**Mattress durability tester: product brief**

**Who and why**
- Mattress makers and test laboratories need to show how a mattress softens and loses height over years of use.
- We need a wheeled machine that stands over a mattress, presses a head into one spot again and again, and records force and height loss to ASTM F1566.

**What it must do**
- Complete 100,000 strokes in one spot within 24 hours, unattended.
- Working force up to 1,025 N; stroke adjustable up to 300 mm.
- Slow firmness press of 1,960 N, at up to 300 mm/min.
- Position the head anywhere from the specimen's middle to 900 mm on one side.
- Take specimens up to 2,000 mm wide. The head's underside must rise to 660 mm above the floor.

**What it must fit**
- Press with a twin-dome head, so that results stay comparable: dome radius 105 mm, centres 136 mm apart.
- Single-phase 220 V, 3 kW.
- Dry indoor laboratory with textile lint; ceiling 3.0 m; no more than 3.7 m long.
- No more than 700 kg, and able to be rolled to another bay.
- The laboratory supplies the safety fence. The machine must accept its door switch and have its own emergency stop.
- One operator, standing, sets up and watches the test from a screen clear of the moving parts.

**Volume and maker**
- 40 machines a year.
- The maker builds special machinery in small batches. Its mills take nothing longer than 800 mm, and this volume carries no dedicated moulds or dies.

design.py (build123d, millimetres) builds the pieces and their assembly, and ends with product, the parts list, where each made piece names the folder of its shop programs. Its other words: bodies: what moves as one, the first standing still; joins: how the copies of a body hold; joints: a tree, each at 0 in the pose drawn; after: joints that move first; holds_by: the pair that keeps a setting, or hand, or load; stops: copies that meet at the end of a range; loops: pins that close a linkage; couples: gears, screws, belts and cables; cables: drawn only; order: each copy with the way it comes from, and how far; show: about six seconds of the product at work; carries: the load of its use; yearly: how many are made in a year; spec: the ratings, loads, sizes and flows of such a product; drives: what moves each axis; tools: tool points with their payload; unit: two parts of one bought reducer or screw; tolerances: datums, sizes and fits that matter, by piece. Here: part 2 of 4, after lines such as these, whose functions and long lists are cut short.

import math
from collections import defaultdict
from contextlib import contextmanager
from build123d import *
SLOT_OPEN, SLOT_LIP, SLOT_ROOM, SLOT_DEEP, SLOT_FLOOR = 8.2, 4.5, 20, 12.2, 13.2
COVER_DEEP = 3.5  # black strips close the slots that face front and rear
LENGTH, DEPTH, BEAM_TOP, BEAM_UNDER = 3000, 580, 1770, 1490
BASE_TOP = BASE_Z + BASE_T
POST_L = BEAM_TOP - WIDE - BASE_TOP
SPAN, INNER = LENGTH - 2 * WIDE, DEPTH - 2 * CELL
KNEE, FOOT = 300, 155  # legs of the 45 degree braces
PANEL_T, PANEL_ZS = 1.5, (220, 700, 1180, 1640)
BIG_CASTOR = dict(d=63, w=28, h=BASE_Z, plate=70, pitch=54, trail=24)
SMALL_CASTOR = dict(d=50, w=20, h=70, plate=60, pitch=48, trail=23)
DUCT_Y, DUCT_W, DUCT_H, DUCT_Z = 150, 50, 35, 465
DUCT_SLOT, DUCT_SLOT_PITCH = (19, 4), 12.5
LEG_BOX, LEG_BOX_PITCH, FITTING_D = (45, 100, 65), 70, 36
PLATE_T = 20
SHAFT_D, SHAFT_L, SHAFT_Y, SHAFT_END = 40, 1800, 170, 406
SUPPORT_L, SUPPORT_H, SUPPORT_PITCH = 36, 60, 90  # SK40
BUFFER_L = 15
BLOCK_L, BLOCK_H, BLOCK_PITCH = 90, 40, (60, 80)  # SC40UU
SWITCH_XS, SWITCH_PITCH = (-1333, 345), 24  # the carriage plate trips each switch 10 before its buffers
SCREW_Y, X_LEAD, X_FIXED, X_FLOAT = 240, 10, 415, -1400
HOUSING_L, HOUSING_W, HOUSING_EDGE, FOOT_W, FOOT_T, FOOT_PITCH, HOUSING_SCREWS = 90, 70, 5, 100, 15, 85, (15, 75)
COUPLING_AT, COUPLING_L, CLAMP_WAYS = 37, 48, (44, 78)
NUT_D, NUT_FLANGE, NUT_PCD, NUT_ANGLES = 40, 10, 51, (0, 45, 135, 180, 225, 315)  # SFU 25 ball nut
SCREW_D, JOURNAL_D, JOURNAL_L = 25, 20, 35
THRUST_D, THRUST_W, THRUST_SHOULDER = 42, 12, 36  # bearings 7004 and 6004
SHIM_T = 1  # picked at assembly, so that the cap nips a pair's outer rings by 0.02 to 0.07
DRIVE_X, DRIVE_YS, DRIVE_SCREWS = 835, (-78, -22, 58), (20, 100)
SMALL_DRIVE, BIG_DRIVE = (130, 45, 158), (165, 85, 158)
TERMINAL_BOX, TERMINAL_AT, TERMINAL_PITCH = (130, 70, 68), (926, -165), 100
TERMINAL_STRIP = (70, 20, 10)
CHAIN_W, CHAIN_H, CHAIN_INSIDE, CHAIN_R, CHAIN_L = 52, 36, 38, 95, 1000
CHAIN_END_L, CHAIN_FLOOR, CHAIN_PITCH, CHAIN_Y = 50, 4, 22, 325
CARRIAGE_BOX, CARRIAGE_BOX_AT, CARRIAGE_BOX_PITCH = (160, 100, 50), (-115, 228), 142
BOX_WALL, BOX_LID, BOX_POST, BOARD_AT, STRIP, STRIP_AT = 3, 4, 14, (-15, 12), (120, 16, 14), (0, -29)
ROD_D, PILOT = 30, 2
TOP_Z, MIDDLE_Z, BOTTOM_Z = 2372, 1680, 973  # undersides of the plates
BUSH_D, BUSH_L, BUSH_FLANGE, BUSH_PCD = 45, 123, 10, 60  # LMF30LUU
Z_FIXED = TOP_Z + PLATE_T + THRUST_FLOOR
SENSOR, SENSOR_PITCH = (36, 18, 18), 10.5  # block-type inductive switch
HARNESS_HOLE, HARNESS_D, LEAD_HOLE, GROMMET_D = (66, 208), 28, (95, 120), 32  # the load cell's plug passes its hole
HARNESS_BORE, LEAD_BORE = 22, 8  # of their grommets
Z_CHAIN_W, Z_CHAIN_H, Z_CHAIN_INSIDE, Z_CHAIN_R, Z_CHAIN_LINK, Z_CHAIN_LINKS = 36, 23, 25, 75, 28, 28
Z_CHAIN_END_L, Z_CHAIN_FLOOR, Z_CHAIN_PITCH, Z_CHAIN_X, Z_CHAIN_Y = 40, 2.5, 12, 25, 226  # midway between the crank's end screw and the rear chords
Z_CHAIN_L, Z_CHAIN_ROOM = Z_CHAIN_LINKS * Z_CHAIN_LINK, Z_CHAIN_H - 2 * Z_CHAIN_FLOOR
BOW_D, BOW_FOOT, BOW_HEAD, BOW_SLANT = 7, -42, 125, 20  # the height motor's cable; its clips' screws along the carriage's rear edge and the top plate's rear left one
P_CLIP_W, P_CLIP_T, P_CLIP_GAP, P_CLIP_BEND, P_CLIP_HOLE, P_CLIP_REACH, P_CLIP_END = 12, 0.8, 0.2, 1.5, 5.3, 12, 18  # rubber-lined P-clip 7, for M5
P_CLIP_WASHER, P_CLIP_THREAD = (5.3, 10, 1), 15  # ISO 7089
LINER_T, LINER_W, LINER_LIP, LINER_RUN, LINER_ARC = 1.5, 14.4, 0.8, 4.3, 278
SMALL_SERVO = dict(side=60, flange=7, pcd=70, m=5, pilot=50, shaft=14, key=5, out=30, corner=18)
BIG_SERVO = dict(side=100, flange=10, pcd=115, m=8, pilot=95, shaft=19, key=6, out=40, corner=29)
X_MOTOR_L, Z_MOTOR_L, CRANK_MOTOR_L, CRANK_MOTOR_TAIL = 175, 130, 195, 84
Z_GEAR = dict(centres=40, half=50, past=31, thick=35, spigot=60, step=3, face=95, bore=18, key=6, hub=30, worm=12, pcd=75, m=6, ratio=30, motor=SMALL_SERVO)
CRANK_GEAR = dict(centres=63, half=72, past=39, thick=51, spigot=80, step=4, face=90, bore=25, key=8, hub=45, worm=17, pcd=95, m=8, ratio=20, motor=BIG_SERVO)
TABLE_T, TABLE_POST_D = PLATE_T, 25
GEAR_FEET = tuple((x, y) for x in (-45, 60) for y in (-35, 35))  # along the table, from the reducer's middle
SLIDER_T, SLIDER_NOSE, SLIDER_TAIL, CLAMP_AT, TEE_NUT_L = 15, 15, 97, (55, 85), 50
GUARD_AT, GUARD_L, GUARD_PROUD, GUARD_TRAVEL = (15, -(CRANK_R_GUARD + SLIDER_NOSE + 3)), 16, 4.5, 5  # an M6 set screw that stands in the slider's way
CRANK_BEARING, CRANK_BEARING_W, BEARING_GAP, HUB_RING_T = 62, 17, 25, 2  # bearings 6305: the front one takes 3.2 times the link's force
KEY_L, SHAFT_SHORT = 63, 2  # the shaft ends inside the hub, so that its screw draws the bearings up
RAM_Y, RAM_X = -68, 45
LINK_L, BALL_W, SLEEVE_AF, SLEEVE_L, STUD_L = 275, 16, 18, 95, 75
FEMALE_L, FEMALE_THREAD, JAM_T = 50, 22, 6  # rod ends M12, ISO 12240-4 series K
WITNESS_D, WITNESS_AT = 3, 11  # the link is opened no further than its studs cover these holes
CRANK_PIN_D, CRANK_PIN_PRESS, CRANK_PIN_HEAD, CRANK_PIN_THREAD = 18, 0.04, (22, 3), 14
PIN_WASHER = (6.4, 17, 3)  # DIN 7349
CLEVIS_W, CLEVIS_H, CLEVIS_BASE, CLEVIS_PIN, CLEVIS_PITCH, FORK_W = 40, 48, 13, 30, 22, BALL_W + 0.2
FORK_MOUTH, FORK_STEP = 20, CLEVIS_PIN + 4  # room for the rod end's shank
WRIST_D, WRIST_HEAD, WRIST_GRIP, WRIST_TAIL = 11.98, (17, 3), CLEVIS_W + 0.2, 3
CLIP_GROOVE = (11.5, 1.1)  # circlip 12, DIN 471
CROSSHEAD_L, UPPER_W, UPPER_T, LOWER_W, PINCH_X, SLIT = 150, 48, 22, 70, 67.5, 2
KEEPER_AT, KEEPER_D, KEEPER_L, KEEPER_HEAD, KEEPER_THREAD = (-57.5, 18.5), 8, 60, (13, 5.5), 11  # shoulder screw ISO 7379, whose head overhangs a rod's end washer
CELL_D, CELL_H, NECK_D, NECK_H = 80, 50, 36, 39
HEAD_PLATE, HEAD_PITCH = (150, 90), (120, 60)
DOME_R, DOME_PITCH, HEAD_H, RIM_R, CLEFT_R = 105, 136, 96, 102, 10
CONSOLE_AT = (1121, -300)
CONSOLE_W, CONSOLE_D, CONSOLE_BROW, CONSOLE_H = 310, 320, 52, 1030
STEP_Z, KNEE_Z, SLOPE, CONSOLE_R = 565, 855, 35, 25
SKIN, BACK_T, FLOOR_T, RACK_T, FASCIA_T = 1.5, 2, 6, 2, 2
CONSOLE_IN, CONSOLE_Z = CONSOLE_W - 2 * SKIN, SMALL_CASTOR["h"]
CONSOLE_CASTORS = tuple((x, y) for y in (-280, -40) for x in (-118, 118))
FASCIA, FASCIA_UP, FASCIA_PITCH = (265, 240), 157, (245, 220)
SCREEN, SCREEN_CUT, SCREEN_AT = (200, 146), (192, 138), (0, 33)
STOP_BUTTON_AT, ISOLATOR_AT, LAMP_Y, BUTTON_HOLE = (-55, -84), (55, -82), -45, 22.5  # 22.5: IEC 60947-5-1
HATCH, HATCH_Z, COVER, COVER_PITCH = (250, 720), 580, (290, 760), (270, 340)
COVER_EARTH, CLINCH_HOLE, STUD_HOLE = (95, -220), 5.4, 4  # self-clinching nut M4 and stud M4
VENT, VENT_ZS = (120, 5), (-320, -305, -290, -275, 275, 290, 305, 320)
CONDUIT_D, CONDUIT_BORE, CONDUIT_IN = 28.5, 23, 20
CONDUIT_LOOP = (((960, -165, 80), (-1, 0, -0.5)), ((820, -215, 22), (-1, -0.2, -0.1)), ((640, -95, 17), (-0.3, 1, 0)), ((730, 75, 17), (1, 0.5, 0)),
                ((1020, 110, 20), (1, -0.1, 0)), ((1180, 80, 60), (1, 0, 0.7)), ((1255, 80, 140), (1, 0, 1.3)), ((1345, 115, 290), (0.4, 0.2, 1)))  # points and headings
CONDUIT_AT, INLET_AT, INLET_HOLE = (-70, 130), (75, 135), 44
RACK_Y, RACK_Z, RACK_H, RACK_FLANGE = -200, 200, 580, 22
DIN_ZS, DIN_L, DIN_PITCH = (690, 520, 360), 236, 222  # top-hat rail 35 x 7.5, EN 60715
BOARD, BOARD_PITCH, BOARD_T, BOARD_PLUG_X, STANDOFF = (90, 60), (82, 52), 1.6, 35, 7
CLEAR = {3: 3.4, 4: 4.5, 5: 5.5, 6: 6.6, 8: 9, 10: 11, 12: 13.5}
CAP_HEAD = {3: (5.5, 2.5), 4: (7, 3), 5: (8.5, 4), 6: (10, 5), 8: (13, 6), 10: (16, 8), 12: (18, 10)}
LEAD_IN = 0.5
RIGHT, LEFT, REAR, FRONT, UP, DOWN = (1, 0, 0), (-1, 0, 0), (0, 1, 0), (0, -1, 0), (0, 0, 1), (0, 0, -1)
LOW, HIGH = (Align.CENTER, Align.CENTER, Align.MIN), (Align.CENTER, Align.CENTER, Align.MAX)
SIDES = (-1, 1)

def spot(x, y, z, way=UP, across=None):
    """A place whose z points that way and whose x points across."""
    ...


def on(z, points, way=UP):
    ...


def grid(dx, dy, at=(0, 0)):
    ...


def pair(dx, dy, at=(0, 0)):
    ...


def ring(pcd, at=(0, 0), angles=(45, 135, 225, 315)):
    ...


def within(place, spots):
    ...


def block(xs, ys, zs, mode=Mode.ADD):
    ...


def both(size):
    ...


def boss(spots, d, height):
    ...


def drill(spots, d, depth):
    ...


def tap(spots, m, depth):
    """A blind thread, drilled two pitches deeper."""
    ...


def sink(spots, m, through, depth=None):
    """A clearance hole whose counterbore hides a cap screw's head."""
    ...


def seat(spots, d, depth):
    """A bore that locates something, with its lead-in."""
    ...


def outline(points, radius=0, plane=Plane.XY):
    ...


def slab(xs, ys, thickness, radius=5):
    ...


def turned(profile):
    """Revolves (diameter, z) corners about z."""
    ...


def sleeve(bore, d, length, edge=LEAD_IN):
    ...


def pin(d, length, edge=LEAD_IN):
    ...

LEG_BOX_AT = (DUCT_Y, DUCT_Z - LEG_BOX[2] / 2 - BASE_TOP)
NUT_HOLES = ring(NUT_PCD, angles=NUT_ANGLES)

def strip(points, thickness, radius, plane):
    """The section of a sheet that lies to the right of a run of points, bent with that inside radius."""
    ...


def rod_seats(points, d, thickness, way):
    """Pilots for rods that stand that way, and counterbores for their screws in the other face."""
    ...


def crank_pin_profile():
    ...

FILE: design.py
def make_crank_pin():
    """Pressed into the slider from behind. Its plain journal bears 52 MPa at 1025 N; the end screw only clamps the ball to the shoulder."""
    with BuildPart() as crank_pin:
        turned(crank_pin_profile())
        tap([spot(0, 0, crank_pin_profile()[-1][1])], 6, CRANK_PIN_THREAD)
    return crank_pin.part


TEE_NUT_W, TEE_NUT_NECK, TEE_NUT_H, TEE_NUT_RIB = 16, 9.7, 6, 5


def make_tee_nut():
    """Its shoulders lie on z = 0."""
    with BuildPart() as nut:
        block(both(TEE_NUT_W), both(TEE_NUT_L), (-TEE_NUT_H, 0))
        block(both(TEE_NUT_NECK), both(TEE_NUT_L), (0, TEE_NUT_RIB))
        drill(on(TEE_NUT_RIB, pair(0, CLAMP_AT[1] - CLAMP_AT[0])), 8, TEE_NUT_H + TEE_NUT_RIB)
    return nut.part


def hexagon(across, z0, z1, mode=Mode.ADD):
    with BuildSketch(Plane.XY.offset(z0)) as flats:
        RegularPolygon(across / 2, 6, major_radius=False, rotation=30)
    extrude(flats.sketch, z1 - z0, mode=mode)


WITNESS_HOLES = [spot(0, -SLEEVE_AF / 2, z, FRONT) for z in (WITNESS_AT, SLEEVE_L - WITNESS_AT)]


def make_link_sleeve():
    """A turnbuckle: M12 left-hand in the lower half, right-hand in the upper."""
    with BuildPart() as link:
        with BuildSketch():
            RegularPolygon(SLEEVE_AF / 2, 6, major_radius=False)
        extrude(amount=SLEEVE_L)
        drill([spot(0, 0, SLEEVE_L)], 12, SLEEVE_L)
        drill(WITNESS_HOLES, WITNESS_D, SLEEVE_AF)
    return link.part


def make_clevis():
    with BuildPart() as clevis:
        side = [(-CLEVIS_W / 2, 0), (CLEVIS_W / 2, 0), (CLEVIS_W / 2, CLEVIS_H - 10), (CLEVIS_W / 2 - 10, CLEVIS_H), (10 - CLEVIS_W / 2, CLEVIS_H), (-CLEVIS_W / 2, CLEVIS_H - 10)]
        extrude(outline(side, plane=Plane.XZ), CLEVIS_W / 2, both=True)
        block(both(CLEVIS_W), both(FORK_W), (CLEVIS_BASE, CLEVIS_H), Mode.SUBTRACT)
        block(both(CLEVIS_W), both(FORK_MOUTH), (FORK_STEP, CLEVIS_H), Mode.SUBTRACT)
        drill([spot(0, -CLEVIS_W / 2, CLEVIS_PIN, FRONT)], 12, CLEVIS_W)  # reamed H7
        drill(on(CLEVIS_BASE, pair(CLEVIS_PITCH, 0)), 8, CLEVIS_BASE)
    return clevis.part


def wrist_pin_profile():
    (head, high), end = WRIST_HEAD, WRIST_GRIP + WRIST_TAIL
    return [(0, -high), (head - 1, -high), (head, LEAD_IN - high), (head, 0), (WRIST_D, 0), (WRIST_D, end - LEAD_IN), (WRIST_D - 1, end), (0, end)]


def make_wrist_pin():
    with BuildPart() as wrist:
        turned(wrist_pin_profile())
        with BuildSketch(Plane.XY.offset(WRIST_GRIP)):
            Circle(WRIST_HEAD[0] / 2)
            Circle(CLIP_GROOVE[0] / 2, mode=Mode.SUBTRACT)
        extrude(amount=CLIP_GROOVE[1], mode=Mode.SUBTRACT)
    return wrist.part


PINCH_SINK = 8.5


def make_upper_crosshead():
    """Its split ends clamp the ram rods where the operator sets them, between their end washers and the keeper screw."""
    with BuildPart() as crosshead:
        slab(both(CROSSHEAD_L), both(UPPER_W), UPPER_T, 2)
        seat(on(UPPER_T, pair(2 * RAM_X, 0)), ROD_D + 0.02, UPPER_T)
        block((RAM_X, CROSSHEAD_L), both(SLIT), (0, UPPER_T), Mode.SUBTRACT)
        block((-CROSSHEAD_L, -RAM_X), both(SLIT), (0, UPPER_T), Mode.SUBTRACT)
        sink([spot(x, -UPPER_W / 2, UPPER_T / 2, FRONT) for x in both(2 * PINCH_X)], 6, UPPER_W / 2, PINCH_SINK)
        drill([spot(x, UPPER_W / 2, UPPER_T / 2, REAR) for x in both(2 * PINCH_X)], 6, UPPER_W / 2)
        sink(on(0, pair(CLEVIS_PITCH, 0), DOWN), 8, UPPER_T)
        tap(on(UPPER_T, [KEEPER_AT]), 6, KEEPER_THREAD + 2)
    return crosshead.part


def make_lower_crosshead():
    with BuildPart() as crosshead:
        slab(both(CROSSHEAD_L), both(LOWER_W), PLATE_T)
        rod_seats(pair(2 * RAM_X, 0), ROD_D, PLATE_T, UP)
        drill(on(PLATE_T, [(0, 0)]), CLEAR[12], PLATE_T)
    return crosshead.part


def make_head_plate():
    with BuildPart() as plate:
        slab(both(HEAD_PLATE[0]), both(HEAD_PLATE[1]), PLATE_T, 10)
        sink(on(0, [(0, 0)], DOWN), 12, PLATE_T)
        sink(on(PLATE_T, grid(*HEAD_PITCH)), 8, PLATE_T)
    return plate.part


def twin_circles(radius, plane):
    """Half of two overlapping circles, blended where they meet."""
    half, share = DOME_PITCH / 2, radius / (radius + CLEFT_R)
    x, y = half * (1 - share), share * math.sqrt((radius + CLEFT_R) ** 2 - half ** 2)
    with BuildSketch(plane) as twins:
        with BuildLine():
            RadiusArc((-half - radius, 0), (-x, y), radius)
            RadiusArc((-x, y), (x, y), -CLEFT_R)
            RadiusArc((x, y), (half + radius, 0), radius)
            Line((half + radius, 0), (-half - radius, 0))
        make_face()
    return twins.sketch


def make_ram_head():
    """Twin domes under a flat top at z = 0, with an upright rim."""
    with BuildPart() as head:
        centre, rim = DOME_R - HEAD_H, twin_circles(RIM_R, Plane.XY)
        revolve(twin_circles(DOME_R, Plane.XZ.shift_origin((0, 0, centre))), Axis((0, 0, centre), RIGHT))
        extrude(rim + rim.mirror(Plane.XZ), DOME_R, dir=DOWN, mode=Mode.INTERSECT)
        tap(on(0, grid(*HEAD_PITCH)), 8, 26)
    return head.part


# ---------------------------------------------------------------- console

SLOPE_RUN = (CONSOLE_H - KNEE_Z) / math.tan(math.radians(SLOPE))
BROW_Y = -CONSOLE_D - CONSOLE_BROW
CONSOLE_RUN = [(-CONSOLE_D, CONSOLE_Z), (-CONSOLE_D, STEP_Z), (BROW_Y, STEP_Z + CONSOLE_BROW), (BROW_Y, KNEE_Z), (BROW_Y + SLOPE_RUN, CONSOLE_H), (0, CONSOLE_H)]
DESK = Pos(0, BROW_Y, KNEE_Z) * Rot(SLOPE, 0, 0) * Pos(0, FASCIA_UP, 0)  # the middle of the fascia's underside


def desk_cutouts(place, depth):
    with Locations(place * Pos(*SCREEN_AT)):
        Box(*SCREEN_CUT, depth, align=HIGH, mode=Mode.SUBTRACT)
    drill(within(place, on(0, [STOP_BUTTON_AT, ISOLATOR_AT])), BUTTON_HOLE, depth)
    drill(within(place, on(0, grid(*FASCIA_PITCH))), CLEAR[4], depth)


def make_console_front():
    with BuildPart() as front:
        extrude(strip(CONSOLE_RUN, SKIN, CONSOLE_R, Plane.YZ), CONSOLE_IN / 2, both=True)
        desk_cutouts(DESK, SKIN)
        drill([spot(0, LAMP_Y, CONSOLE_H)], BUTTON_HOLE, SKIN)
    return front.part


def make_console_side():
    with BuildPart() as side:
        with BuildSketch() as shape:
            Polygon(*CONSOLE_RUN, (0, CONSOLE_Z), align=None)
            for corner, radius in zip(CONSOLE_RUN[1:5], (CONSOLE_R, *[CONSOLE_R + SKIN] * 3)):
                fillet(shape.vertices().sort_by_distance(corner)[0], radius)
        extrude(amount=SKIN, dir=UP)
    return side.part


CONSOLE_CASTOR_SCREWS = [p for c in CONSOLE_CASTORS for p in grid(SMALL_CASTOR["pitch"], SMALL_CASTOR["pitch"], c)]


def make_console_floor():
    with BuildPart() as floor:
        slab(both(CONSOLE_IN), (SKIN - CONSOLE_D, -BACK_T), FLOOR_T, 0)
        drill(on(FLOOR_T, CONSOLE_CASTOR_SCREWS), 6, FLOOR_T)
    return floor.part


COVER_SCREWS = [(x, k * COVER_PITCH[1]) for x in both(COVER_PITCH[0]) for k in (-1, 0, 1)]


def make_console_back():
    with BuildPart() as back:
        slab(both(CONSOLE_IN), (CONSOLE_Z, CONSOLE_H - SKIN), BACK_T, 0)
        with BuildSketch():
            with Locations((0, HATCH_Z)):
                RectangleRounded(*HATCH, 5)
        extrude(amount=BACK_T, mode=Mode.SUBTRACT)
        drill(on(BACK_T, [(x, HATCH_Z + z) for x, z in COVER_SCREWS]), CLINCH_HOLE, BACK_T)
        drill(on(BACK_T, [CONDUIT_AT]), 40.5, BACK_T)  # M40 conduit gland
        drill(on(BACK_T, [INLET_AT]), INLET_HOLE, BACK_T)
        drill(on(BACK_T, grid(52, 52, INLET_AT)), CLINCH_HOLE, BACK_T)  # IEC 60309 inlet, 16 A
    return back.part


def make_service_cover():
    with BuildPart() as cover:
        slab(both(COVER[0]), both(COVER[1]), SKIN)
        drill(on(SKIN, COVER_SCREWS), CLEAR[4], SKIN)
        drill(on(SKIN, [COVER_EARTH]), STUD_HOLE, SKIN)
        with BuildSketch():
            with Locations(*[(0, z) for z in VENT_ZS]):
                SlotOverall(*VENT)
        extrude(amount=SKIN, mode=Mode.SUBTRACT)
    return cover.part


RACK_RUN = [(-CONSOLE_IN / 2, -RACK_FLANGE), (-CONSOLE_IN / 2, 0), (CONSOLE_IN / 2, 0), (CONSOLE_IN / 2, -RACK_FLANGE)]
RACK_RAIL_HOLES = [p for z in DIN_ZS for p in pair(DIN_PITCH, 0, (0, z - RACK_Z))]
EARTH_AT = (100, 40)


def make_console_rack():
    with BuildPart() as rack:
        extrude(strip(RACK_RUN, RACK_T, RACK_T, Plane.XY), RACK_H, dir=UP)
        for points, d in ((RACK_RAIL_HOLES, CLINCH_HOLE), ([EARTH_AT], STUD_HOLE)):
            drill([spot(x, 0, z, REAR) for x, z in points], d, RACK_T)
    return rack.part


def make_fascia():
    with BuildPart() as fascia:
        slab(both(FASCIA[0]), both(FASCIA[1]), FASCIA_T, 4)
        desk_cutouts(Pos(0, 0, FASCIA_T), FASCIA_T)
    return fascia.part


def make_amplifier_board():
    with BuildPart() as board:
        slab(both(BOARD[0]), both(BOARD[1]), BOARD_T, 0)
        drill(on(BOARD_T, grid(*BOARD_PITCH)), 3.2, BOARD_T)
    return board.part


# ---------------------------------------------------------------- bought parts

def make_cap_screw(m, length):
    head, key = CAP_HEAD[m]
    with BuildPart() as screw:
        turned([(0, -length), (m - 1, -length), (m, 0.5 - length), (m, 0), (head, 0), (head, 0.9 * m), (head - 0.2 * m, m), (0, m)])
        hexagon(key, 0.45 * m, m, Mode.SUBTRACT)
    return screw.part


def make_button_screw(m, length):
    head, key = {3: (5.7, 2), 4: (7.6, 2.5), 6: (10.5, 4)}[m]
    with BuildPart() as screw:
        turned([(0, -length), (m - 1, -length), (m, 0.5 - length), (m, 0), (head, 0), (head, 0.08 * m), (0.8 * head, 0.35 * m), (0.48 * head, 0.55 * m), (0, 0.55 * m)])
        hexagon(key, 0.2 * m, m, Mode.SUBTRACT)
    return screw.part


def hex_nut(m, across, height):
    hexagon(across, 0, height)
    drill([spot(0, 0, height)], m, height)


def make_nut_m4():
    with BuildPart() as nut:
        hex_nut(4, 7, 3.2)
    return nut.part


def make_jam_nut():
    with BuildPart() as nut:
        hex_nut(12, 18, JAM_T)
    return nut.part


def make_gland_nut():
    with BuildPart() as nut:
        hex_nut(40, 50, 7)
    return nut.part


def make_panel_nut():
    with BuildPart() as nut:
        hex_nut(22, 27, 5)
    return nut.part


def slot_nut(m):
    """Its shoulders bear under the slot's lips at z = 0; the slot runs along x. A sprung ball presses on the slot's floor and keeps it where it is put."""
    flank = [(3.9, 1.2), (3.9, 0), (6.75, 0), (6.75, -4), (4.35, -6.4)]
    extrude(outline(flank + [(-y, z) for y, z in flank[::-1]], plane=Plane.YZ.offset(3)), 11, both=True)
    drill([spot(0, 0, 1.2)], m, 7.6)
    with Locations((11.5, 0, SLOT_LIP - SLOT_DEEP + 1.75)):
        Sphere(1.75)


def make_slot_nut_m8():
    with BuildPart() as nut:
        slot_nut(8)
    return nut.part


def make_slot_nut_m6():
    with BuildPart() as nut:
        slot_nut(6)
    return nut.part


STRIPS = {"Top chord strip": LENGTH, "Lower chord strip": SPAN, "Post strip": POST_L - FOOT, "Long knee strip": 375, "Short knee strip": 295, "Foot strip": 205}


def make_slot_strip(name):
    """Its face is z = 0; it runs along x, and its legs spring against the slot's lips."""
    with BuildPart() as cover:
        block(both(STRIPS[name]), both(SLOT_OPEN), (-COVER_DEEP, 0))
        block(both(STRIPS[name]), both(SLOT_OPEN - 2), (-COVER_DEEP, -1), Mode.SUBTRACT)
    return cover.part


def castor_fork(d, w, h, plate, pitch, trail):
    """Top plate, swivel race, fork, axle and brake pedal; the wheel trails at -x."""
    axle, crown = d / 2 - h, -11
    with BuildPart() as fork:
        with BuildSketch():
            RectangleRounded(plate, plate, 5)
        extrude(amount=-2)
        drill(on(0, grid(pitch, pitch)), CLEAR[6], 2)
        turned([(0, -2), (0.55 * plate, -2), (0.7 * plate, -6), (0.7 * plate, crown), (0, crown)])
        cheek = [(0.3 * plate, crown), (-trail - 0.2 * d, crown), (-trail - 9, axle - 7), (-trail + 6, axle - 7)]
        extrude(outline(cheek, 3, Plane.XZ), w / 2 + 4, both=True)
        block((-d, d), both(w + 4), (-h, crown - 2.5), Mode.SUBTRACT)
        boss([spot(-trail, -w / 2 - 7, axle, REAR)], 8, w + 14)
        pedal = [(-trail, crown), (-trail - d / 2, crown), (-trail - d / 2 - 22, crown - 7), (-trail - d / 2 - 22, crown - 10), (-trail - d / 2, crown - 2.5), (-trail, crown - 2.5)]
        extrude(outline(pedal, plane=Plane.XZ), w / 2, both=True)
    return fork.part


def castor_wheel(d, w, **_):
    with BuildPart() as wheel:
        side = [(8.1, w / 2 + 1.8), (16, w / 2 + 1.8), (18, w / 2 - 3), (0.7 * d, w / 2 - 3), (0.75 * d, w / 2), (d - 6, w / 2), (d, w / 2 - 4)]
        turned(side + [(a, -z) for a, z in side[::-1]])
    return wheel.part


def make_castor_fork():
    return castor_fork(**BIG_CASTOR)


def make_castor_wheel():
    return castor_wheel(**BIG_CASTOR)


def make_console_castor_fork():
    return castor_fork(**SMALL_CASTOR)


def make_console_castor_wheel():
    return castor_wheel(**SMALL_CASTOR)


FOOT_HEX, FOOT_STUD = 28, 80


def make_levelling_foot():
    with BuildPart() as foot:
        turned([(0, 0), (60, 0), (60, 5), (26, 17), (14, 21), (12, 21), (12, FOOT_HEX + FOOT_STUD), (0, FOOT_HEX + FOOT_STUD)])
        hexagon(17, FOOT_HEX - 7, FOOT_HEX)
    return foot.part


def make_shaft_support():
    """SK40; the shaft runs along x."""
    with BuildPart() as support:
        right = [(57, 0), (57, FOOT_T), (30, FOOT_T), (30, 96)]
        extrude(outline(right + [(-y, z) for y, z in right[::-1]], plane=Plane.YZ), SUPPORT_L / 2, both=True)
        drill([spot(SUPPORT_L / 2, 0, SUPPORT_H, RIGHT)], SHAFT_D, SUPPORT_L)
        block(both(SUPPORT_L), both(SLIT), (SUPPORT_H, 96), Mode.SUBTRACT)
        drill(on(FOOT_T, pair(0, SUPPORT_PITCH)), 12, FOOT_T)
        sink([spot(0, -30, 87, FRONT)], 8, 30)
        drill([spot(0, 30, 87, REAR)], 8, 30)
    return support.part


def make_buffer():
    with BuildPart() as buffer:
        turned(sleeve(SHAFT_D - 1, 58, BUFFER_L, 1))  # stretched over the shaft
    return buffer.part


def make_bush_block():
    """SC40UU, hanging from its seat at z = 0; the shaft runs along x."""
    with BuildPart() as housed:
        right = [(51, 0), (51, -62), (27, -62), (22, -78)]
        extrude(outline(right + [(-y, z) for y, z in right[::-1]], plane=Plane.YZ), BLOCK_L / 2, both=True)
        ends = [spot(s * BLOCK_L / 2, 0, -BLOCK_H, (s, 0, 0)) for s in SIDES]
        drill(ends, SHAFT_D + 0.04, BLOCK_L)
        drill(ends, 52, 5)
        drill(on(0, grid(*BLOCK_PITCH)), 8.7, 62)
        drill(on(0, grid(*BLOCK_PITCH)), 10, 25)
    return housed.part


def make_flanged_bush():
    """LMF30LUU; its flange seats on z = 0."""
    with BuildPart() as bush:
        end = BUSH_FLANGE - BUSH_L
        turned([(ROD_D + 0.04, end), (BUSH_D - 2, end), (BUSH_D, end + 1), (BUSH_D, 0), (74, 0), (74, BUSH_FLANGE), (ROD_D + 0.04, BUSH_FLANGE)])
        sink(on(BUSH_FLANGE, ring(BUSH_PCD)), 6, BUSH_FLANGE, 6)
    return bush.part


def bearing_ring(bore, d, width):
    with BuildPart() as race:
        turned(sleeve(bore, d, width, 0.3))
    return race.part


def make_thrust_inner_ring():
    return bearing_ring(JOURNAL_D, 27, THRUST_W)


def make_thrust_outer_ring():
    return bearing_ring(27.6, THRUST_D, THRUST_W)


def make_tail_inner_ring():
    return bearing_ring(JOURNAL_D, 27, THRUST_W)


def make_tail_outer_ring():
    return bearing_ring(27.6, THRUST_D, THRUST_W)


def make_crank_inner_ring():
    return bearing_ring(CRANK_GEAR["bore"], 36.6, CRANK_BEARING_W)


def make_crank_outer_ring():
    return bearing_ring(37.2, CRANK_BEARING, CRANK_BEARING_W)


def plain_washer(bore, d, thickness):
    with BuildPart() as washer:
        boss([spot(0, 0, 0)], d, thickness)
        drill([spot(0, 0, thickness)], bore, thickness)
    return washer.part

def make_bearing_shim():
    return plain_washer(THRUST_SHOULDER, THRUST_D - 0.2, SHIM_T)


def make_hub_ring():
    return plain_washer(CRANK_GEAR["bore"] + 0.1, 35, HUB_RING_T)


def make_pin_washer():
    return plain_washer(*PIN_WASHER)


def make_bearing_nut():
    with BuildPart() as nut:
        turned([(JOURNAL_D, 0), (26, 0), (26, 1), (32, 1), (32, 8), (JOURNAL_D, 8)])
        with PolarLocations(16, 4):
            Box(4, 4, 16, mode=Mode.SUBTRACT)
    return nut.part


X_THREAD, Z_THREAD, Z_DRIVE_L, Z_KEY_AT, Z_KEY_L = X_FIXED - X_FLOAT, Z_FIXED - MIDDLE_Z - PLATE_T, 64, 70, 40


def ball_screw(thread, drive, drive_length):
    """The shoulder for the fixed bearings lies on z = 0, the drive end above it."""
    tail, top = -thread - THRUST_W - 2, JOURNAL_L + drive_length
    turned([(0, tail), (JOURNAL_D - 1, tail), (JOURNAL_D, tail + 0.5), (JOURNAL_D, -thread), (SCREW_D, -thread), (SCREW_D, 0), (JOURNAL_D, 0), (JOURNAL_D, JOURNAL_L),
            (drive, JOURNAL_L), (drive, top - 0.5), (drive - 1, top), (0, top)])


def make_traverse_screw():
    with BuildPart() as screw:
        ball_screw(X_THREAD, SMALL_SERVO["shaft"], 22)
        block(both(SCREW_D), (SHAFT_FLAT, SCREW_D), (JOURNAL_L + 2, JOURNAL_L + 22), Mode.SUBTRACT)
    return screw.part


def make_height_screw():
    with BuildPart() as screw:
        ball_screw(Z_THREAD, Z_GEAR["bore"], Z_DRIVE_L)
        with BuildSketch(Plane((0, Z_GEAR["bore"] / 2, Z_KEY_AT), UP, REAR)):
            SlotOverall(Z_KEY_L, Z_GEAR["key"])
        extrude(amount=-3.5, mode=Mode.SUBTRACT)
    return screw.part


def ball_nut(length):
    """Its flange seats on z = 0, its body hangs below."""
    with BuildPart() as nut:
        end = NUT_FLANGE - length
        turned([(SCREW_D + 0.4, end), (NUT_D - 1.6, end), (NUT_D, end + 0.8), (NUT_D, 0), (62, 0), (62, NUT_FLANGE), (SCREW_D + 0.4, NUT_FLANGE)])
        block(both(62), both(48), (end, NUT_FLANGE), Mode.INTERSECT)
        drill(on(NUT_FLANGE, NUT_HOLES), CLEAR[6], NUT_FLANGE)
    return nut.part


def make_traverse_nut():
    return ball_nut(85)


def make_height_nut():
    return ball_nut(51)


def parallel_key(width, height, length):
    """Lies along x on z = 0."""
    with BuildPart() as key:
        with BuildSketch():
            SlotOverall(length, width)
        extrude(amount=height)
    return key.part


def make_height_key():
    return parallel_key(6, 6, Z_KEY_L)


def make_crank_key():
    return parallel_key(8, 7, KEY_L)


def make_dowel():
    with BuildPart() as dowel:
        turned(pin(8, 20, 0.8))
    return dowel.part


def keyed_bore(place, d, key, depth):
    drill([place], d, depth)
    with Locations(place * Pos(0, d / 4 + 1.65, 0)):
        Box(key, d / 2 + 3.3, depth, align=HIGH, mode=Mode.SUBTRACT)


COUPLING_HOLES, SHAFT_FLAT = [spot(-20, 0, z - COUPLING_AT, LEFT) for z in CLAMP_WAYS], 6


def set_screw(m, length):
    with BuildPart() as screw:
        turned([(0, -length), (m - 1.2, -length), (m, 0.6 - length), (m, 0), (0, 0)])
        hexagon(m / 2, -2.4, 0, Mode.SUBTRACT)
    return screw.part


def make_set_screw():
    return set_screw(5, 10)


def make_stroke_guard():
    return set_screw(6, GUARD_L)


def make_keeper_screw():
    """Its shoulder seats on z = 0."""
    (head, high), thread = KEEPER_HEAD, KEEPER_THREAD
    with BuildPart() as screw:
        turned([(0, -thread), (5, -thread), (6, LEAD_IN - thread), (6, 0), (KEEPER_D, 0), (KEEPER_D, KEEPER_L), (head, KEEPER_L), (head, KEEPER_L + high), (0, KEEPER_L + high)])
        hexagon(4, KEEPER_L + 2, KEEPER_L + high, Mode.SUBTRACT)
    return screw.part


def make_coupling():
    with BuildPart() as coupling:
        third = COUPLING_L / 3
        turned([(0, 0), (40, 0), (40, third), (38, third), (38, 2 * third), (40, 2 * third), (40, COUPLING_L), (0, COUPLING_L)])
        drill([spot(0, 0, 0, DOWN)], SMALL_SERVO["shaft"], 22)
        keyed_bore(spot(0, 0, COUPLING_L), SMALL_SERVO["shaft"], SMALL_SERVO["key"], 25.5)
        drill(COUPLING_HOLES, 5, 20)
    return coupling.part


def servo_case(length, tail, side, flange, pcd, m, pilot, shaft, corner, **_):
    """Flange face on z = 0, body below; brake and encoder in the round tail, sockets toward +y."""
    with BuildPart() as case:
        with BuildSketch():
            RectangleRounded(side, side, m)
        extrude(amount=-flange)
        with BuildSketch() as stator:
            Rectangle(side, side)
            chamfer(stator.vertices(), corner)
        extrude(amount=-0.68 * length)
        turned([(0, 3), (pilot, 3), (pilot, 0), (tail, -1), (tail, 5 - length), (tail - 10, -length), (0, -length)])
        block(both(0.35 * side), (0, side / 2 + 14), (-0.68 * length, -0.45 * length))
        drill(on(0, ring(pcd)), CLEAR[m], flange)
        drill([spot(0, 0, 3)], shaft + 0.04, 0.8 * length)
        drill([spot(0, 0, -20)], side / 2 + 1, length / 2)
    return case.part


def servo_rotor(length, side, shaft, key, out, **_):
    with BuildPart() as rotor:
        boss([spot(0, 0, 4 - 0.8 * length)], shaft, 0.8 * length - 4 + out)
        boss([spot(0, 0, -19.95 - length / 2)], side / 2, length / 2 - 0.1)
        block(both(key), (0, shaft / 2 + key / 2 - 0.5), (8, out - 2))
    return rotor.part


def make_traverse_motor():
    return servo_case(X_MOTOR_L, 56, **SMALL_SERVO)


def make_traverse_rotor():
    return servo_rotor(X_MOTOR_L, **SMALL_SERVO)


def make_height_motor():
    return servo_case(Z_MOTOR_L, 56, **SMALL_SERVO)


def make_height_rotor():
    return servo_rotor(Z_MOTOR_L, **SMALL_SERVO)


def make_crank_motor():
    return servo_case(CRANK_MOTOR_L, CRANK_MOTOR_TAIL, **BIG_SERVO)


def make_crank_rotor():
    return servo_rotor(CRANK_MOTOR_L, **BIG_SERVO)


def gear_input(g):
    """The motor's seat on a worm reducer whose output axis is z and whose worm lies along x."""
    return spot(-g["face"], -g["centres"], 0, LEFT, UP)


def gear_case(g):
    half, thick, centres, motor = g["half"], g["thick"], g["centres"], g["motor"]
    mouth, wheel = gear_input(g), centres - g["worm"]
    block(both(2 * half), (-centres - g["past"], half), both(2 * thick))
    for s in SIDES:  # the casting is waisted between its foot ribs
        block(both(1.6 * half), (-centres - g["past"] - 1, -centres - g["past"] + 5), (s * thick / 2.4 - thick / 3, s * thick / 2.4 + thick / 3), Mode.SUBTRACT)
        block(both(1.6 * half), (half - 5, half + 1), (s * thick / 2.4 - thick / 3, s * thick / 2.4 + thick / 3), Mode.SUBTRACT)
        with Locations(*[(0, 2.5 - centres - g["past"], s * thick / 2.4 + z) for z in both(thick / 4)]):  # cooling ribs along the worm
            Box(1.6 * half, 5, 3)
        with Locations(*[(0, -centres - g["past"] + y, s * thick) for y in (12, 21, 30)]):
            Box(1.6 * half, 5, 6, mode=Mode.SUBTRACT)
    boss([spot(0, 0, -thick - g["step"])], g["spigot"], 2 * (thick + g["step"]))
    boss([spot(-half, -centres, 0, LEFT)], 2 * g["past"] - 4, g["face"] - half)
    drill([mouth], motor["pilot"], 3.5)
    drill([mouth], 2 * g["worm"] - 3, 6)
    drill([mouth * Pos(0, 0, -5.95)], 2 * g["worm"] + 0.1, g["face"] + half - 13.95)
    drill([spot(half, -centres, 0, RIGHT)], 1.2 * g["past"], 2)  # the worm's end cap
    drill([spot(0, 0, thick + g["step"])], g["hub"] + 0.1, 2 * (thick + g["step"]))
    drill([spot(0, 0, -thick - g["step"], DOWN)], g["hub"] + 10, 2)  # lip seal
    drill([spot(0, 0, 10.05)], 2 * wheel + 2, 20.1)
    drill(on(-thick, ring(g["pcd"]), DOWN), g["m"], 2.5 * g["m"])
    drill(within(mouth, on(0, ring(motor["pcd"]))), motor["m"], 12)


def make_height_reducer():
    with BuildPart() as case:
        boss([gear_input(Z_GEAR) * Pos(0, 0, -12)], 140, 12)
        gear_case(Z_GEAR)
    return case.part


def make_crank_reducer():
    with BuildPart() as case:
        with Locations(gear_input(CRANK_GEAR)):
            Box(104, 104, 12, align=HIGH)
        gear_case(CRANK_GEAR)
        drill([spot(CRANK_GEAR["half"], -x, y, RIGHT) for x, y in GEAR_FEET], 8, 16)
    return case.part


def gear_wheel(g):
    with BuildPart() as wheel:
        end = g["thick"] + g["step"]
        Cylinder(g["hub"] / 2, 2 * end)
        Cylinder(g["centres"] - g["worm"] - 0.5, 20)
        keyed_bore(spot(0, 0, end), g["bore"], g["key"], 2 * end)
    return wheel.part


def gear_worm(g):
    """About the motor's seat, which is z = 0."""
    with BuildPart() as worm:
        boss([spot(0, 0, -6, DOWN)], 2 * g["worm"], g["face"] + g["half"] - 14.05)
        keyed_bore(spot(0, 0, 0), g["motor"]["shaft"], g["motor"]["key"], g["motor"]["out"] + 2)
    return worm.part


def make_height_wheel():
    return gear_wheel(Z_GEAR)


def make_height_worm():
    return gear_worm(Z_GEAR)


def make_crank_wheel():
    return gear_wheel(CRANK_GEAR)


def make_crank_worm():
    return gear_worm(CRANK_GEAR)


EYE_D, EYE_BALL = 32, 22.23


def rod_end():
    """The shank hangs below the eye."""
    with BuildPart() as eye:
        Cylinder(EYE_D / 2, 12, rotation=(90, 0, 0))
        fillet(eye.edges().filter_by(GeomType.CIRCLE), 1.8)
        boss([spot(0, 0, -FEMALE_L)], 17.5, FEMALE_L - 13)
        hexagon(19, -FEMALE_L, 6.5 - FEMALE_L)
        drill([spot(0, 0, -FEMALE_L, DOWN)], 12, FEMALE_THREAD)
        drill([spot(0, 6 * s, 0, (0, s, 0)) for s in SIDES], 24.6, 1.2)
        Sphere(EYE_BALL / 2 + 0.03, mode=Mode.SUBTRACT)
    return eye.part


def make_wrist_eye():
    return rod_end()


def make_crank_eye():
    return rod_end()


def eye_ball():
    with BuildPart() as ball:
        Sphere(EYE_BALL / 2)
        Box(EYE_BALL, BALL_W, EYE_BALL, mode=Mode.INTERSECT)
        Cylinder(6, BALL_W, rotation=(90, 0, 0), mode=Mode.SUBTRACT)
    return ball.part


def make_wrist_ball():
    return eye_ball()


def make_crank_ball():
    return eye_ball()


def make_link_stud():
    with BuildPart() as stud:
        turned([(d, z - STUD_L) for d, z in pin(12, STUD_L)])
    return stud.part


def make_load_cell():
    with BuildPart() as cell:
        turned([(0, 0), (CELL_D - 2, 0), (CELL_D, 1), (CELL_D, CELL_H - 4), (CELL_D - 2, CELL_H - 3), (NECK_D, CELL_H - 3), (NECK_D, CELL_H), (0, CELL_H)])
        boss([spot(0, 0, CELL_H / 3, RIGHT)], 16, CELL_D / 2 + 18)
        drill([spot(0, 0, CELL_H), spot(0, 0, 0, DOWN)], 12, 19)
    return cell.part


def make_proximity_switch():
    """Its sensing face looks toward -x."""
    with BuildPart() as switch:
        block(both(SENSOR[0]), both(SENSOR[1]), (0, SENSOR[2]))
        drill(on(SENSOR[2], pair(0, SENSOR_PITCH)), CLEAR[3], SENSOR[2])
    return switch.part


def make_limit_switch():
    with BuildPart() as switch:
        slab(both(40), both(40), 88, 4)
        boss([spot(0, 0, 20, REAR)], 12, 32)
        drill(on(0, pair(0, SWITCH_PITCH), DOWN), 5, 14)
    return switch.part


GLAND = {12: (15, 21, 6.5), 16: (19, 23, 10), 20: (25, 27, 13)}  # EN 62444: across flats, height and largest cable; neighbours stand 26, 30 and 35 apart
# Cable glands, about each box's foot: place, way out and thread
TERMINAL_GLANDS = {"mains": ((65, -9, 17), RIGHT, 16), "signals": ((65, -4, 50), RIGHT, 20), "tray signals": ((65, 20, 26), RIGHT, 16),
                   "traverse drive": ((-13, 15, 68), UP, 16), "height drive": ((18, 15, 68), UP, 16), "crank drive": ((49, 15, 68), UP, 16),
                   "portal earth": ((-65, -8, 20), LEFT, 12), "tray earth": ((-65, 18, 20), LEFT, 12), "right switch": ((-65, -8, 46), LEFT, 12), "left switch": ((-65, 18, 46), LEFT, 12)}
CARRIAGE_GLANDS = {"signals in": ((80, -22, 24), RIGHT, 16), "load cell": ((80, 24, 28), RIGHT, 12),
                   "low limit": ((-30, -50, 24), FRONT, 12), "home": ((10, -50, 24), FRONT, 12), "high limit": ((40, -50, 24), FRONT, 12)}


def cable_glands(glands):
    for at, way, m in glands.values():
        across, high, bore = GLAND[m]
        with BuildSketch(Plane(spot(*at, way))) as flats:
            RegularPolygon(across / 2, 6, major_radius=False)
        extrude(flats.sketch, 5)
        boss([spot(*at, way)], across - 1, high - 3)
        boss([spot(*at, way)], across - 5, high)
        drill([spot(*at, way) * Pos(0, 0, high)], bore, high + BOX_WALL)


def lid_screws(size):
    return grid(size[0] - BOX_POST, size[1] - BOX_POST)


def wiring_box(size, pitch, lid, face):
    """A closed box on two M4 inserts; its lid, of that face's size, has a seam and four sunk screws."""
    slab(both(size[0]), both(size[1]), size[2], 2)
    with BuildSketch(Plane(lid).offset(-10)) as seam:
        Rectangle(face[0] + 2, face[1] + 2)
        RectangleRounded(face[0] - 2, face[1] - 2, 3, mode=Mode.SUBTRACT)
    extrude(seam.sketch, 1, mode=Mode.SUBTRACT)
    drill(within(lid, on(0, lid_screws(face))), 7, 3)
    boss(within(lid, on(-3, lid_screws(face))), 5.5, 2)
    drill(on(0, pair(pitch, 0), DOWN), 4, 12)


def make_leg_box():
    with BuildPart() as box:
        wiring_box((LEG_BOX[1], LEG_BOX[2], LEG_BOX[0]), LEG_BOX_PITCH, spot(0, 0, LEG_BOX[0]), LEG_BOX[1:])
        boss([spot(0, 0, 0, DOWN)], FITTING_D, 30)  # conduit fitting, through the panel
        drill([spot(0, 0, -30, DOWN)], CONDUIT_D, CONDUIT_IN)
        drill([spot(0, 0, -30, DOWN)], CONDUIT_BORE, 30)
        boss([spot(-15, -LEG_BOX[2] / 2, LEG_BOX[0] / 2 - 2, FRONT)], 24, 38)  # socket for a fence's interlock; its blind cap leaves both channels open, so that nothing runs without a door switch
    return box.part


def make_terminal_box():
    with BuildPart() as box:
        wiring_box(TERMINAL_BOX, TERMINAL_PITCH, spot(0, -TERMINAL_BOX[1] / 2, TERMINAL_BOX[2] / 2, FRONT), TERMINAL_BOX[::2])
        block(both(TERMINAL_BOX[0] - 2 * BOX_WALL), both(TERMINAL_BOX[1] - 4 * BOX_WALL), (BOX_WALL, TERMINAL_BOX[2] - BOX_WALL), Mode.SUBTRACT)
        boss(on(BOX_WALL, pair(TERMINAL_PITCH, 0)), 8, 11)
        drill(on(0, pair(TERMINAL_PITCH, 0), DOWN), 4, 12)
        with Locations((0, 0, BOX_WALL)):
            Box(*TERMINAL_STRIP, align=LOW)
        cable_glands(TERMINAL_GLANDS)
    return box.part


BOX_RIM = CARRIAGE_BOX[2] - BOX_LID
LID_SEATS, BOARD_SEATS = on(BOX_RIM, lid_screws(CARRIAGE_BOX)), on(BOX_WALL + STANDOFF, grid(*BOARD_PITCH, BOARD_AT))


def make_carriage_box():
    """Screens the amplifier board and the terminals of the 24 V signals; no motor cable enters it."""
    long, wide, _ = CARRIAGE_BOX
    with BuildPart() as box:
        slab(both(long), both(wide), BOX_RIM, 4)
        block(both(long - 2 * BOX_WALL), both(wide - 2 * BOX_POST + 4), (BOX_WALL, BOX_RIM), Mode.SUBTRACT)
        block(both(long - 2 * BOX_POST + 4), both(wide - 2 * BOX_WALL), (BOX_WALL, BOX_RIM), Mode.SUBTRACT)
        drill(LID_SEATS, 4, 12)
        boss(on(BOX_WALL, grid(*BOARD_PITCH, BOARD_AT)), 6, STANDOFF)
        drill(BOARD_SEATS, 3, STANDOFF)
        with Locations((*STRIP_AT, BOX_WALL)):
            Box(*STRIP, align=LOW)
        drill(on(BOX_WALL, pair(CARRIAGE_BOX_PITCH, 0)), CLEAR[4], BOX_WALL)
        cable_glands(CARRIAGE_GLANDS)
    return box.part


def make_carriage_box_lid():
    with BuildPart() as lid:
        slab(both(CARRIAGE_BOX[0]), both(CARRIAGE_BOX[1]), BOX_LID, 4)
        drill(on(BOX_LID, lid_screws(CARRIAGE_BOX)), CLEAR[4], BOX_LID)
    return lid.part


def chain_end(length, wide, high, inside, floor, pitch):
    """An end link of an energy chain, which leaves toward -x; the cables are tied to the comb at its other end."""
    with BuildPart() as end:
        with BuildSketch(Plane.XZ) as cheek:
            Rectangle(length, high, align=(Align.CENTER, Align.MIN))
            chamfer(cheek.vertices().sort_by_distance((length, high))[0], high / 2)
        extrude(amount=wide / 2, both=True)
        block(both(length), both(inside), (floor, high), Mode.SUBTRACT)
        with Locations(*[(length / 2, y, 0) for y in (-10, 0, 10)]):
            Box(20, 3, floor, align=LOW, mode=Mode.SUBTRACT)
        drill(on(floor, pair(0, pitch)), CLEAR[4], floor)
    return end.part


def make_chain_end():
    return chain_end(CHAIN_END_L, CHAIN_W, CHAIN_H, CHAIN_INSIDE, CHAIN_FLOOR, CHAIN_PITCH)


def make_height_chain_end():
    return chain_end(Z_CHAIN_END_L, Z_CHAIN_W, Z_CHAIN_H, Z_CHAIN_INSIDE, Z_CHAIN_FLOOR, Z_CHAIN_PITCH)


def make_height_chain_bend():
    with BuildPart() as bend:
        with BuildSketch():
            with Locations((Z_CHAIN_R, 0)):
                Rectangle(Z_CHAIN_H, Z_CHAIN_W)
                Rectangle(Z_CHAIN_ROOM, Z_CHAIN_INSIDE, mode=Mode.SUBTRACT)
        revolve(axis=Axis.Y, revolution_arc=180)
    return bend.part


P_CLIP_AXIS = BOW_D / 2 + LINER_T + P_CLIP_T


def make_p_clip_band():
    """Its lower leg lies on z = 0; the cable runs along y, and the screw stands at +x."""
    loop, knee, upper = P_CLIP_AXIS - P_CLIP_T / 2, P_CLIP_BEND + P_CLIP_T / 2, 1.5 * P_CLIP_T + P_CLIP_GAP
    fall = math.degrees(math.asin((P_CLIP_AXIS - upper - knee) / (loop + knee)))
    knee_x = (loop + knee) * math.cos(math.radians(fall))
    with BuildPart() as band:
        with BuildLine(Plane.XZ) as path:
            Line((P_CLIP_END, P_CLIP_T / 2), (0, P_CLIP_T / 2))
            CenterArc((0, P_CLIP_AXIS), loop, -90, -270 - fall)
            CenterArc((knee_x, upper + knee), knee, 180 - fall, 90 + fall)
            Line((knee_x, upper), (P_CLIP_END, upper))
        with BuildSketch(Plane((P_CLIP_END, 0, P_CLIP_T / 2), REAR, LEFT)):
            Rectangle(P_CLIP_W, P_CLIP_T)
        sweep(path=path.line)
        drill([spot(P_CLIP_REACH, 0, P_CLIP_AXIS)], P_CLIP_HOLE, P_CLIP_AXIS)
        fillet(band.edges().filter_by(Axis.Z).group_by(Axis.X)[-1], 0.4 * P_CLIP_W)
    return band.part


def make_p_clip_liner():
    """A channel that grips the band's edges; the screw presses its lips flat."""
    with BuildPart() as liner:
        with BuildSketch(Plane.YZ) as channel:
            with Locations((0, -LINER_LIP)):
                Rectangle(LINER_W, LINER_LIP + P_CLIP_T + LINER_T, align=LOW[1:])
                Rectangle(P_CLIP_W - 4, LINER_LIP, align=LOW[1:], mode=Mode.SUBTRACT)
            with Locations((0, P_CLIP_T / 2)):
                Rectangle(P_CLIP_W + 0.1, P_CLIP_T + 0.1, mode=Mode.SUBTRACT)
        extrude(channel.sketch, LINER_RUN)
        revolve(channel.sketch, Axis((0, 0, P_CLIP_AXIS), REAR), LINER_ARC)
        split(bisect_by=Plane.XY)
    return liner.part


def make_washer_m5():
    return plain_washer(*P_CLIP_WASHER)


def servo_drive(size):
    """Heat sink at x = 0, plugs on the +x face."""
    long, wide, high = size
    with BuildPart() as drive:
        block((0, long), both(wide), (0, high))
        with Locations(*[(0, y - wide / 2, 14) for y in range(7, wide - 4, 8)]):
            Box(70, 4, high, align=LOW, mode=Mode.SUBTRACT)
        for z in (15, 60, 105):
            block((long, long + 14), both(16), (z, z + 36))
        block((long - 40, long - 10), both(20), (high, high + 8))
        drill([spot(x, -wide / 2, high - 22, FRONT) for x in (45, 95)], 14, 2)  # the cover's screws
        boss([spot(x, 2 - wide / 2, high - 22, FRONT) for x in (45, 95)], 8, 1.5)
        drill(on(0, [(x, 0) for x in DRIVE_SCREWS], DOWN), 4, 10)
    return drive.part


def make_servo_drive():
    return servo_drive(SMALL_DRIVE)


def make_crank_drive():
    return servo_drive(BIG_DRIVE)


def make_wiring_duct():
    with BuildPart() as duct:
        length = BEAM_TOP - 10 - DUCT_Z
        slots = int(length / 2 / DUCT_SLOT_PITCH) - 1
        block((0, DUCT_H), both(DUCT_W), (0, length))
        block((1.5, DUCT_H - 1.5), both(DUCT_W - 3), (0, length), Mode.SUBTRACT)
        for side in SIDES:  # the lid's seams
            block((DUCT_H - 8, DUCT_H - 7), sorted((side * DUCT_W / 2, side * (DUCT_W / 2 - 0.5))), (0, length), Mode.SUBTRACT)
        with Locations((DUCT_H / 2 - 2, 0, length / 2)):
            with Locations(*[(0, 0, k * DUCT_SLOT_PITCH) for k in range(-slots, slots + 1)]):
                Box(DUCT_SLOT[0], DUCT_W, DUCT_SLOT[1], mode=Mode.SUBTRACT)
    return duct.part


def make_cage_socket():
    with BuildPart() as socket:
        turned([(0, -TABLE_T - 16), (22, -TABLE_T - 16), (22, 0), (30, 0), (30, 6), (28, 8), (32, 30), (32, 70), (20, 90), (0, 90)])
    return socket.part


def make_cage_plug():
    with BuildPart() as plug:
        turned([(22, 0), (29, 0), (29, -22), (24, -24), (24, -50), (12, -70), (0, -70), (0, -17), (22, -17)])
    return plug.part


SCREEN_BODY, CLIP_DEEP = (SCREEN_CUT[0] - 0.8, SCREEN_CUT[1] - 0.8), 16
CLIP_SLOTS = [spot(s * SCREEN_BODY[0] / 2, y, -CLIP_DEEP, (s, 0, 0), (0, s, 0)) for s in SIDES for y in both(90)]


def make_panel_clip():
    """Hooks into the touch panel's side; its screw bears on the back of the desk."""
    with BuildPart() as clip:
        block(both(10), both(8), (0, 11))
        block(both(8), both(4), (-3, 0))
        boss([spot(0, CLIP_DEEP - FASCIA_T - SKIN, 6, FRONT)], 4, 24)
    return clip.part


def make_touch_panel():
    with BuildPart() as panel:
        slab(both(SCREEN[0]), both(SCREEN[1]), 6, 4)
        block(both(SCREEN_BODY[0]), both(SCREEN_BODY[1]), (-34, 0))
        with Locations(*CLIP_SLOTS):
            Box(8, 4, 3, align=HIGH, mode=Mode.SUBTRACT)
        block(both(SCREEN[0] - 20), both(SCREEN[1] - 20), (5, 6), Mode.SUBTRACT)
    return panel.part


def make_touch_glass():
    with BuildPart() as glass:
        block(both(SCREEN[0] - 22), both(SCREEN[1] - 22), (5, 6))
    return glass.part


BARREL = [(0, -16), (22, -16), (22, 0)]  # M22 x 1 through the panel


def make_stop_button():
    with BuildPart() as button:
        turned(BARREL + [(29, 0), (29, 6), (20, 7), (20, 12), (30, 13), (30, 19), (22, 23), (0, 24)])
    return button.part


def make_signal_lamp():
    with BuildPart() as lamp:
        turned(BARREL + [(29, 0), (29, 10), (26, 16), (0, 18)])
    return lamp.part


def make_isolator_plate():
    with BuildPart() as plate:
        slab(both(64), both(64), 6, 4)
        turned(BARREL + [(0, 0)])
        drill([spot(0, 0, 6)], 8.1, 12)
        drill([spot(0, 0, -2)], 12.2, 4)
    return plate.part


def make_isolator_knob():
    with BuildPart() as knob:
        turned([(0, -5), (12, -5), (12, -2.05), (8, -2.05), (8, 6), (48, 6), (46, 14), (0, 14)])
        extrude(outline([(-6, -23), (6, -23), (4, 23), (-4, 23)], 2, Plane.XY.offset(14)), 16, dir=UP)
    return knob.part


def switch_block(width, depth):
    with BuildPart() as contacts:
        block(both(width), both(44), (-depth, 0))
        drill([spot(0, 0, 0)], 22, 16)
    return contacts.part


def make_stop_contacts():
    return switch_block(30, 45)


def make_isolator_switch():
    return switch_block(50, 62)


def make_conduit_gland():
    with BuildPart() as gland:
        turned([(0, -14), (40, -14), (40, 0), (46, 0), (46, 30), (40, 36), (0, 36)])
        hexagon(50, 0, 7)
        drill([spot(0, 0, 36)], CONDUIT_BORE, 50)
        drill([spot(0, 0, 36)], CONDUIT_D, CONDUIT_IN)
    return gland.part


def conduit_path():
    """From the console's gland, over the floor, to the fitting in the right leg."""
    gland = Vector(CONSOLE_AT[0] + CONDUIT_AT[0], CONSOLE_AT[1] + 36, CONDUIT_AT[1])
    fitting = Vector(LENGTH / 2 + PANEL_T - 30, DUCT_Y, BASE_TOP + LEG_BOX_AT[1])
    points, ways = zip((gland + Vector(REAR) * 10, REAR), *CONDUIT_LOOP, (fitting + Vector(LEFT) * 10, RIGHT))
    with BuildLine() as path:
        Line(gland + Vector(FRONT) * CONDUIT_IN, points[0])
        Spline(*points, tangents=[Vector(w).normalized() for w in ways])
        Line(points[-1], fitting + Vector(RIGHT) * CONDUIT_IN)
    return path.wire()


def make_conduit():
    path = conduit_path()
    with BuildPart() as conduit:
        with BuildSketch(Plane(path @ 0, RIGHT, REAR)):
            Circle(CONDUIT_D / 2)
            Circle(CONDUIT_BORE / 2, mode=Mode.SUBTRACT)
        sweep(path=path)
    return conduit.part


def make_mains_inlet():
    with BuildPart() as inlet:
        slab(both(66), both(66), 5, 5)
        turned([(0, -20), (INLET_HOLE - 1, -20), (INLET_HOLE - 1, 0), (52, 0), (52, 42), (44, 42), (44, 8), (0, 8)])
        boss(on(8, ring(17, angles=(30, 150, 270))), 5, 30)
        drill(on(5, grid(52, 52)), CLEAR[4], 5)
    return inlet.part


DIN_H = 7.5


def make_top_hat_rail():
    with BuildPart() as rail:
        right = [(13.5, 0), (13.5, DIN_H - 1), (17.5, DIN_H - 1), (17.5, DIN_H), (12.5, DIN_H), (12.5, 1)]
        extrude(outline(right + [(-y, z) for y, z in right[::-1]], plane=Plane.YZ), DIN_L / 2, both=True)
        drill(on(1, pair(DIN_PITCH, 0)), CLEAR[4], 1)
    return rail.part


# Rail-mounted gear: width, height, depth, rail, places along it, name, grams, finish
SWITCHGEAR = {
    "Breaker": (36, 85, 70, 0, [-84], "circuit breaker 2-pole C16, 230 V", 220, "white plastic"),
    "Mains filter": (45, 90, 70, 0, [-42], "mains filter 250 V 16 A", 380, "zinc steel"),
    "Contactor": (45, 80, 85, 0, [5, 52], "contactor 3-pole 18 A with mirror contact, coil 24 V DC", 480, "dark grey plastic"),
    "Safety relay": (22, 100, 110, 0, [88], "safety relay 24 V, two channels, four contacts of 6 A, feedback loop, manual reset", 200, "yellow plastic"),
    "Controller": (130, 90, 80, 1, [-35], "PLC 24 V 8 W, 16 inputs, 12 outputs, 3 pulse axes, analogue input", 520, "dark grey plastic"),
    "Power supply": (40, 90, 100, 1, [78], "power supply 230 V to 24 V 5 A 120 W", 550, "aluminium"),
    "Terminal row": (188, 50, 45, 2, [0], "terminal blocks 36 x 2.5 mm2, 24 A, with earth terminals and a partition", 380, "grey plastic"),
}


def make_switchgear(name):
    """Clips over the rail's rims."""
    width, height, depth = SWITCHGEAR[name][:3]
    with BuildPart() as unit:
        block(both(width), both(height), (DIN_H - 4, 0.7 * depth))
        block(both(width), both(0.55 * height), (0.7 * depth, depth))
        block(both(width), both(35), (DIN_H - 1, DIN_H), Mode.SUBTRACT)
        block(both(width), both(31), (0, DIN_H), Mode.SUBTRACT)
    return unit.part


def rubber_grommet(hole, bore):
    """Squeezed into its hole through the plate's whole thickness."""
    with BuildPart() as grommet:
        turned([(bore, -PLATE_T), (hole + 0.6, -PLATE_T), (hole + 0.6, 0), (hole + 6, 0), (hole + 6, 3), (bore, 3)])
    return grommet.part


def make_lead_grommet():
    return rubber_grommet(GROMMET_D, LEAD_BORE)  # slit on one side, to go round the lead; the slit is squeezed shut


def make_harness_grommet():
    return rubber_grommet(HARNESS_D, HARNESS_BORE)


LUG_T, LUG_L, STAR_T = 0.8, 17, 0.5


def make_earth_lug():
    with BuildPart() as lug:
        boss([spot(0, 0, 0)], 8, LUG_T)
        block((-10, 0), both(4.6), (0, LUG_T))
        boss([spot(-8, 0, 2.4, LEFT)], 4.6, LUG_L - 8)
        drill([spot(0, 0, LUG_T)], 4.3, LUG_T)
    return lug.part


def make_earth_washer():
    with BuildPart() as washer:
        boss([spot(0, 0, 0)], 8, STAR_T)
        drill([spot(0, 0, STAR_T)], 4.3, STAR_T)
    return washer.part


def make_earth_screw():
    return make_button_screw(4, 10)


def make_earth_stud():
    with BuildPart() as stud:
        turned([(0, 0), (4, 0), (4, 9.5), (3.1, 10), (0, 10)])
    return stud.part


def make_clinch_nut():
    with BuildPart() as nut:
        turned([(4, -0.9), (CLINCH_HOLE, -0.9), (CLINCH_HOLE, 0), (7.9, 0), (7.9, 2), (4, 2)])
    return nut.part


WEDGE = {6: (6.5, 10.8, 1.8), 8: (8.7, 13.5, 2.5), 10: (10.7, 16.6, 2.5)}  # bore, diameter and thickness of a pair


def wedge_washer(m):
    with BuildPart() as washer:
        turned(sleeve(*WEDGE[m], 0.1))
    return washer.part


def make_wedge_washer_m6():
    return wedge_washer(6)


def make_wedge_washer_m8():
    return wedge_washer(8)


def make_wedge_washer_m10():
    return wedge_washer(10)


def make_circlip():
    inner, lug, gap, back = CLIP_GROOVE[0] / 2, 3.3, 3.3, 1.8
    with BuildPart() as clip:
        with BuildSketch():
            with Locations((0, 0.2 * back)):
                Circle(inner + 0.8 * back)
            with Locations((0, -0.6 * inner)):
                Rectangle(gap + 2 * lug, inner + lug, align=(Align.CENTER, Align.MAX))
            Circle(inner + lug, mode=Mode.INTERSECT)
            Circle(inner, mode=Mode.SUBTRACT)
            Rectangle(gap, inner + 2 * lug, align=(Align.CENTER, Align.MAX), mode=Mode.SUBTRACT)
            with Locations(*pair(gap + lug, 0, (0, -6.6))):
                Circle(0.85, mode=Mode.SUBTRACT)
        extrude(amount=1)
    return clip.part


# ---------------------------------------------------------------- where everything goes, in the order of assembly

PLACES, BODIES, JOINS, STEPS, SCREWS = defaultdict(list), defaultdict(list, frame=[]), [], [[]], {}


def way_of(place):
    return tuple(round(v, 4) + 0 for v in Plane(place).z_dir)


def named(piece, place, body):
    PLACES[piece].append(place)
    BODIES[body].append(f"{piece}-{len(PLACES[piece])}")
    return BODIES[body][-1]


def put(piece, places, travel, way=None, body="frame"):
    """Fits copies of a piece; each comes from that way, or along its own z."""
    steps, names = defaultdict(list), []
    for place in places:
        names.append(named(piece, place, body))
        steps[way or way_of(place)].append(names[-1])
    STEPS[-1] += [{"put": batch, "from": list(side), "travel": travel} for side, batch in steps.items()]
    return names


def unit(parts, way, travel):
    """Fits the parts of one bought unit together: (piece, place, body) each."""
    names = [named(*part) for part in parts]
    STEPS[-1].append({"put": names, "from": list(way), "travel": travel})
    return names


def screws(m, length, places, body="frame", sunk=15, kind="Screw"):
    SCREWS[f"{kind} M{m}x{length}"] = f"{'ISO4762' if kind == 'Screw' else 'ISO7380'} M{m}x{length}"
    return put(f"{kind} M{m}x{length}", places, length + sunk, body=body)


def buttons(m, length, places, body="frame"):
    return screws(m, length, places, body, 5, "Button screw")


def earth(place, body="frame"):
    put("Earth washer", [place], 10, body=body)
    put("Earth lug", [place * Pos(0, 0, STAR_T)], 10, body=body)
    put("Earth screw", [place * Pos(0, 0, STAR_T + LUG_T)], 15, body=body)
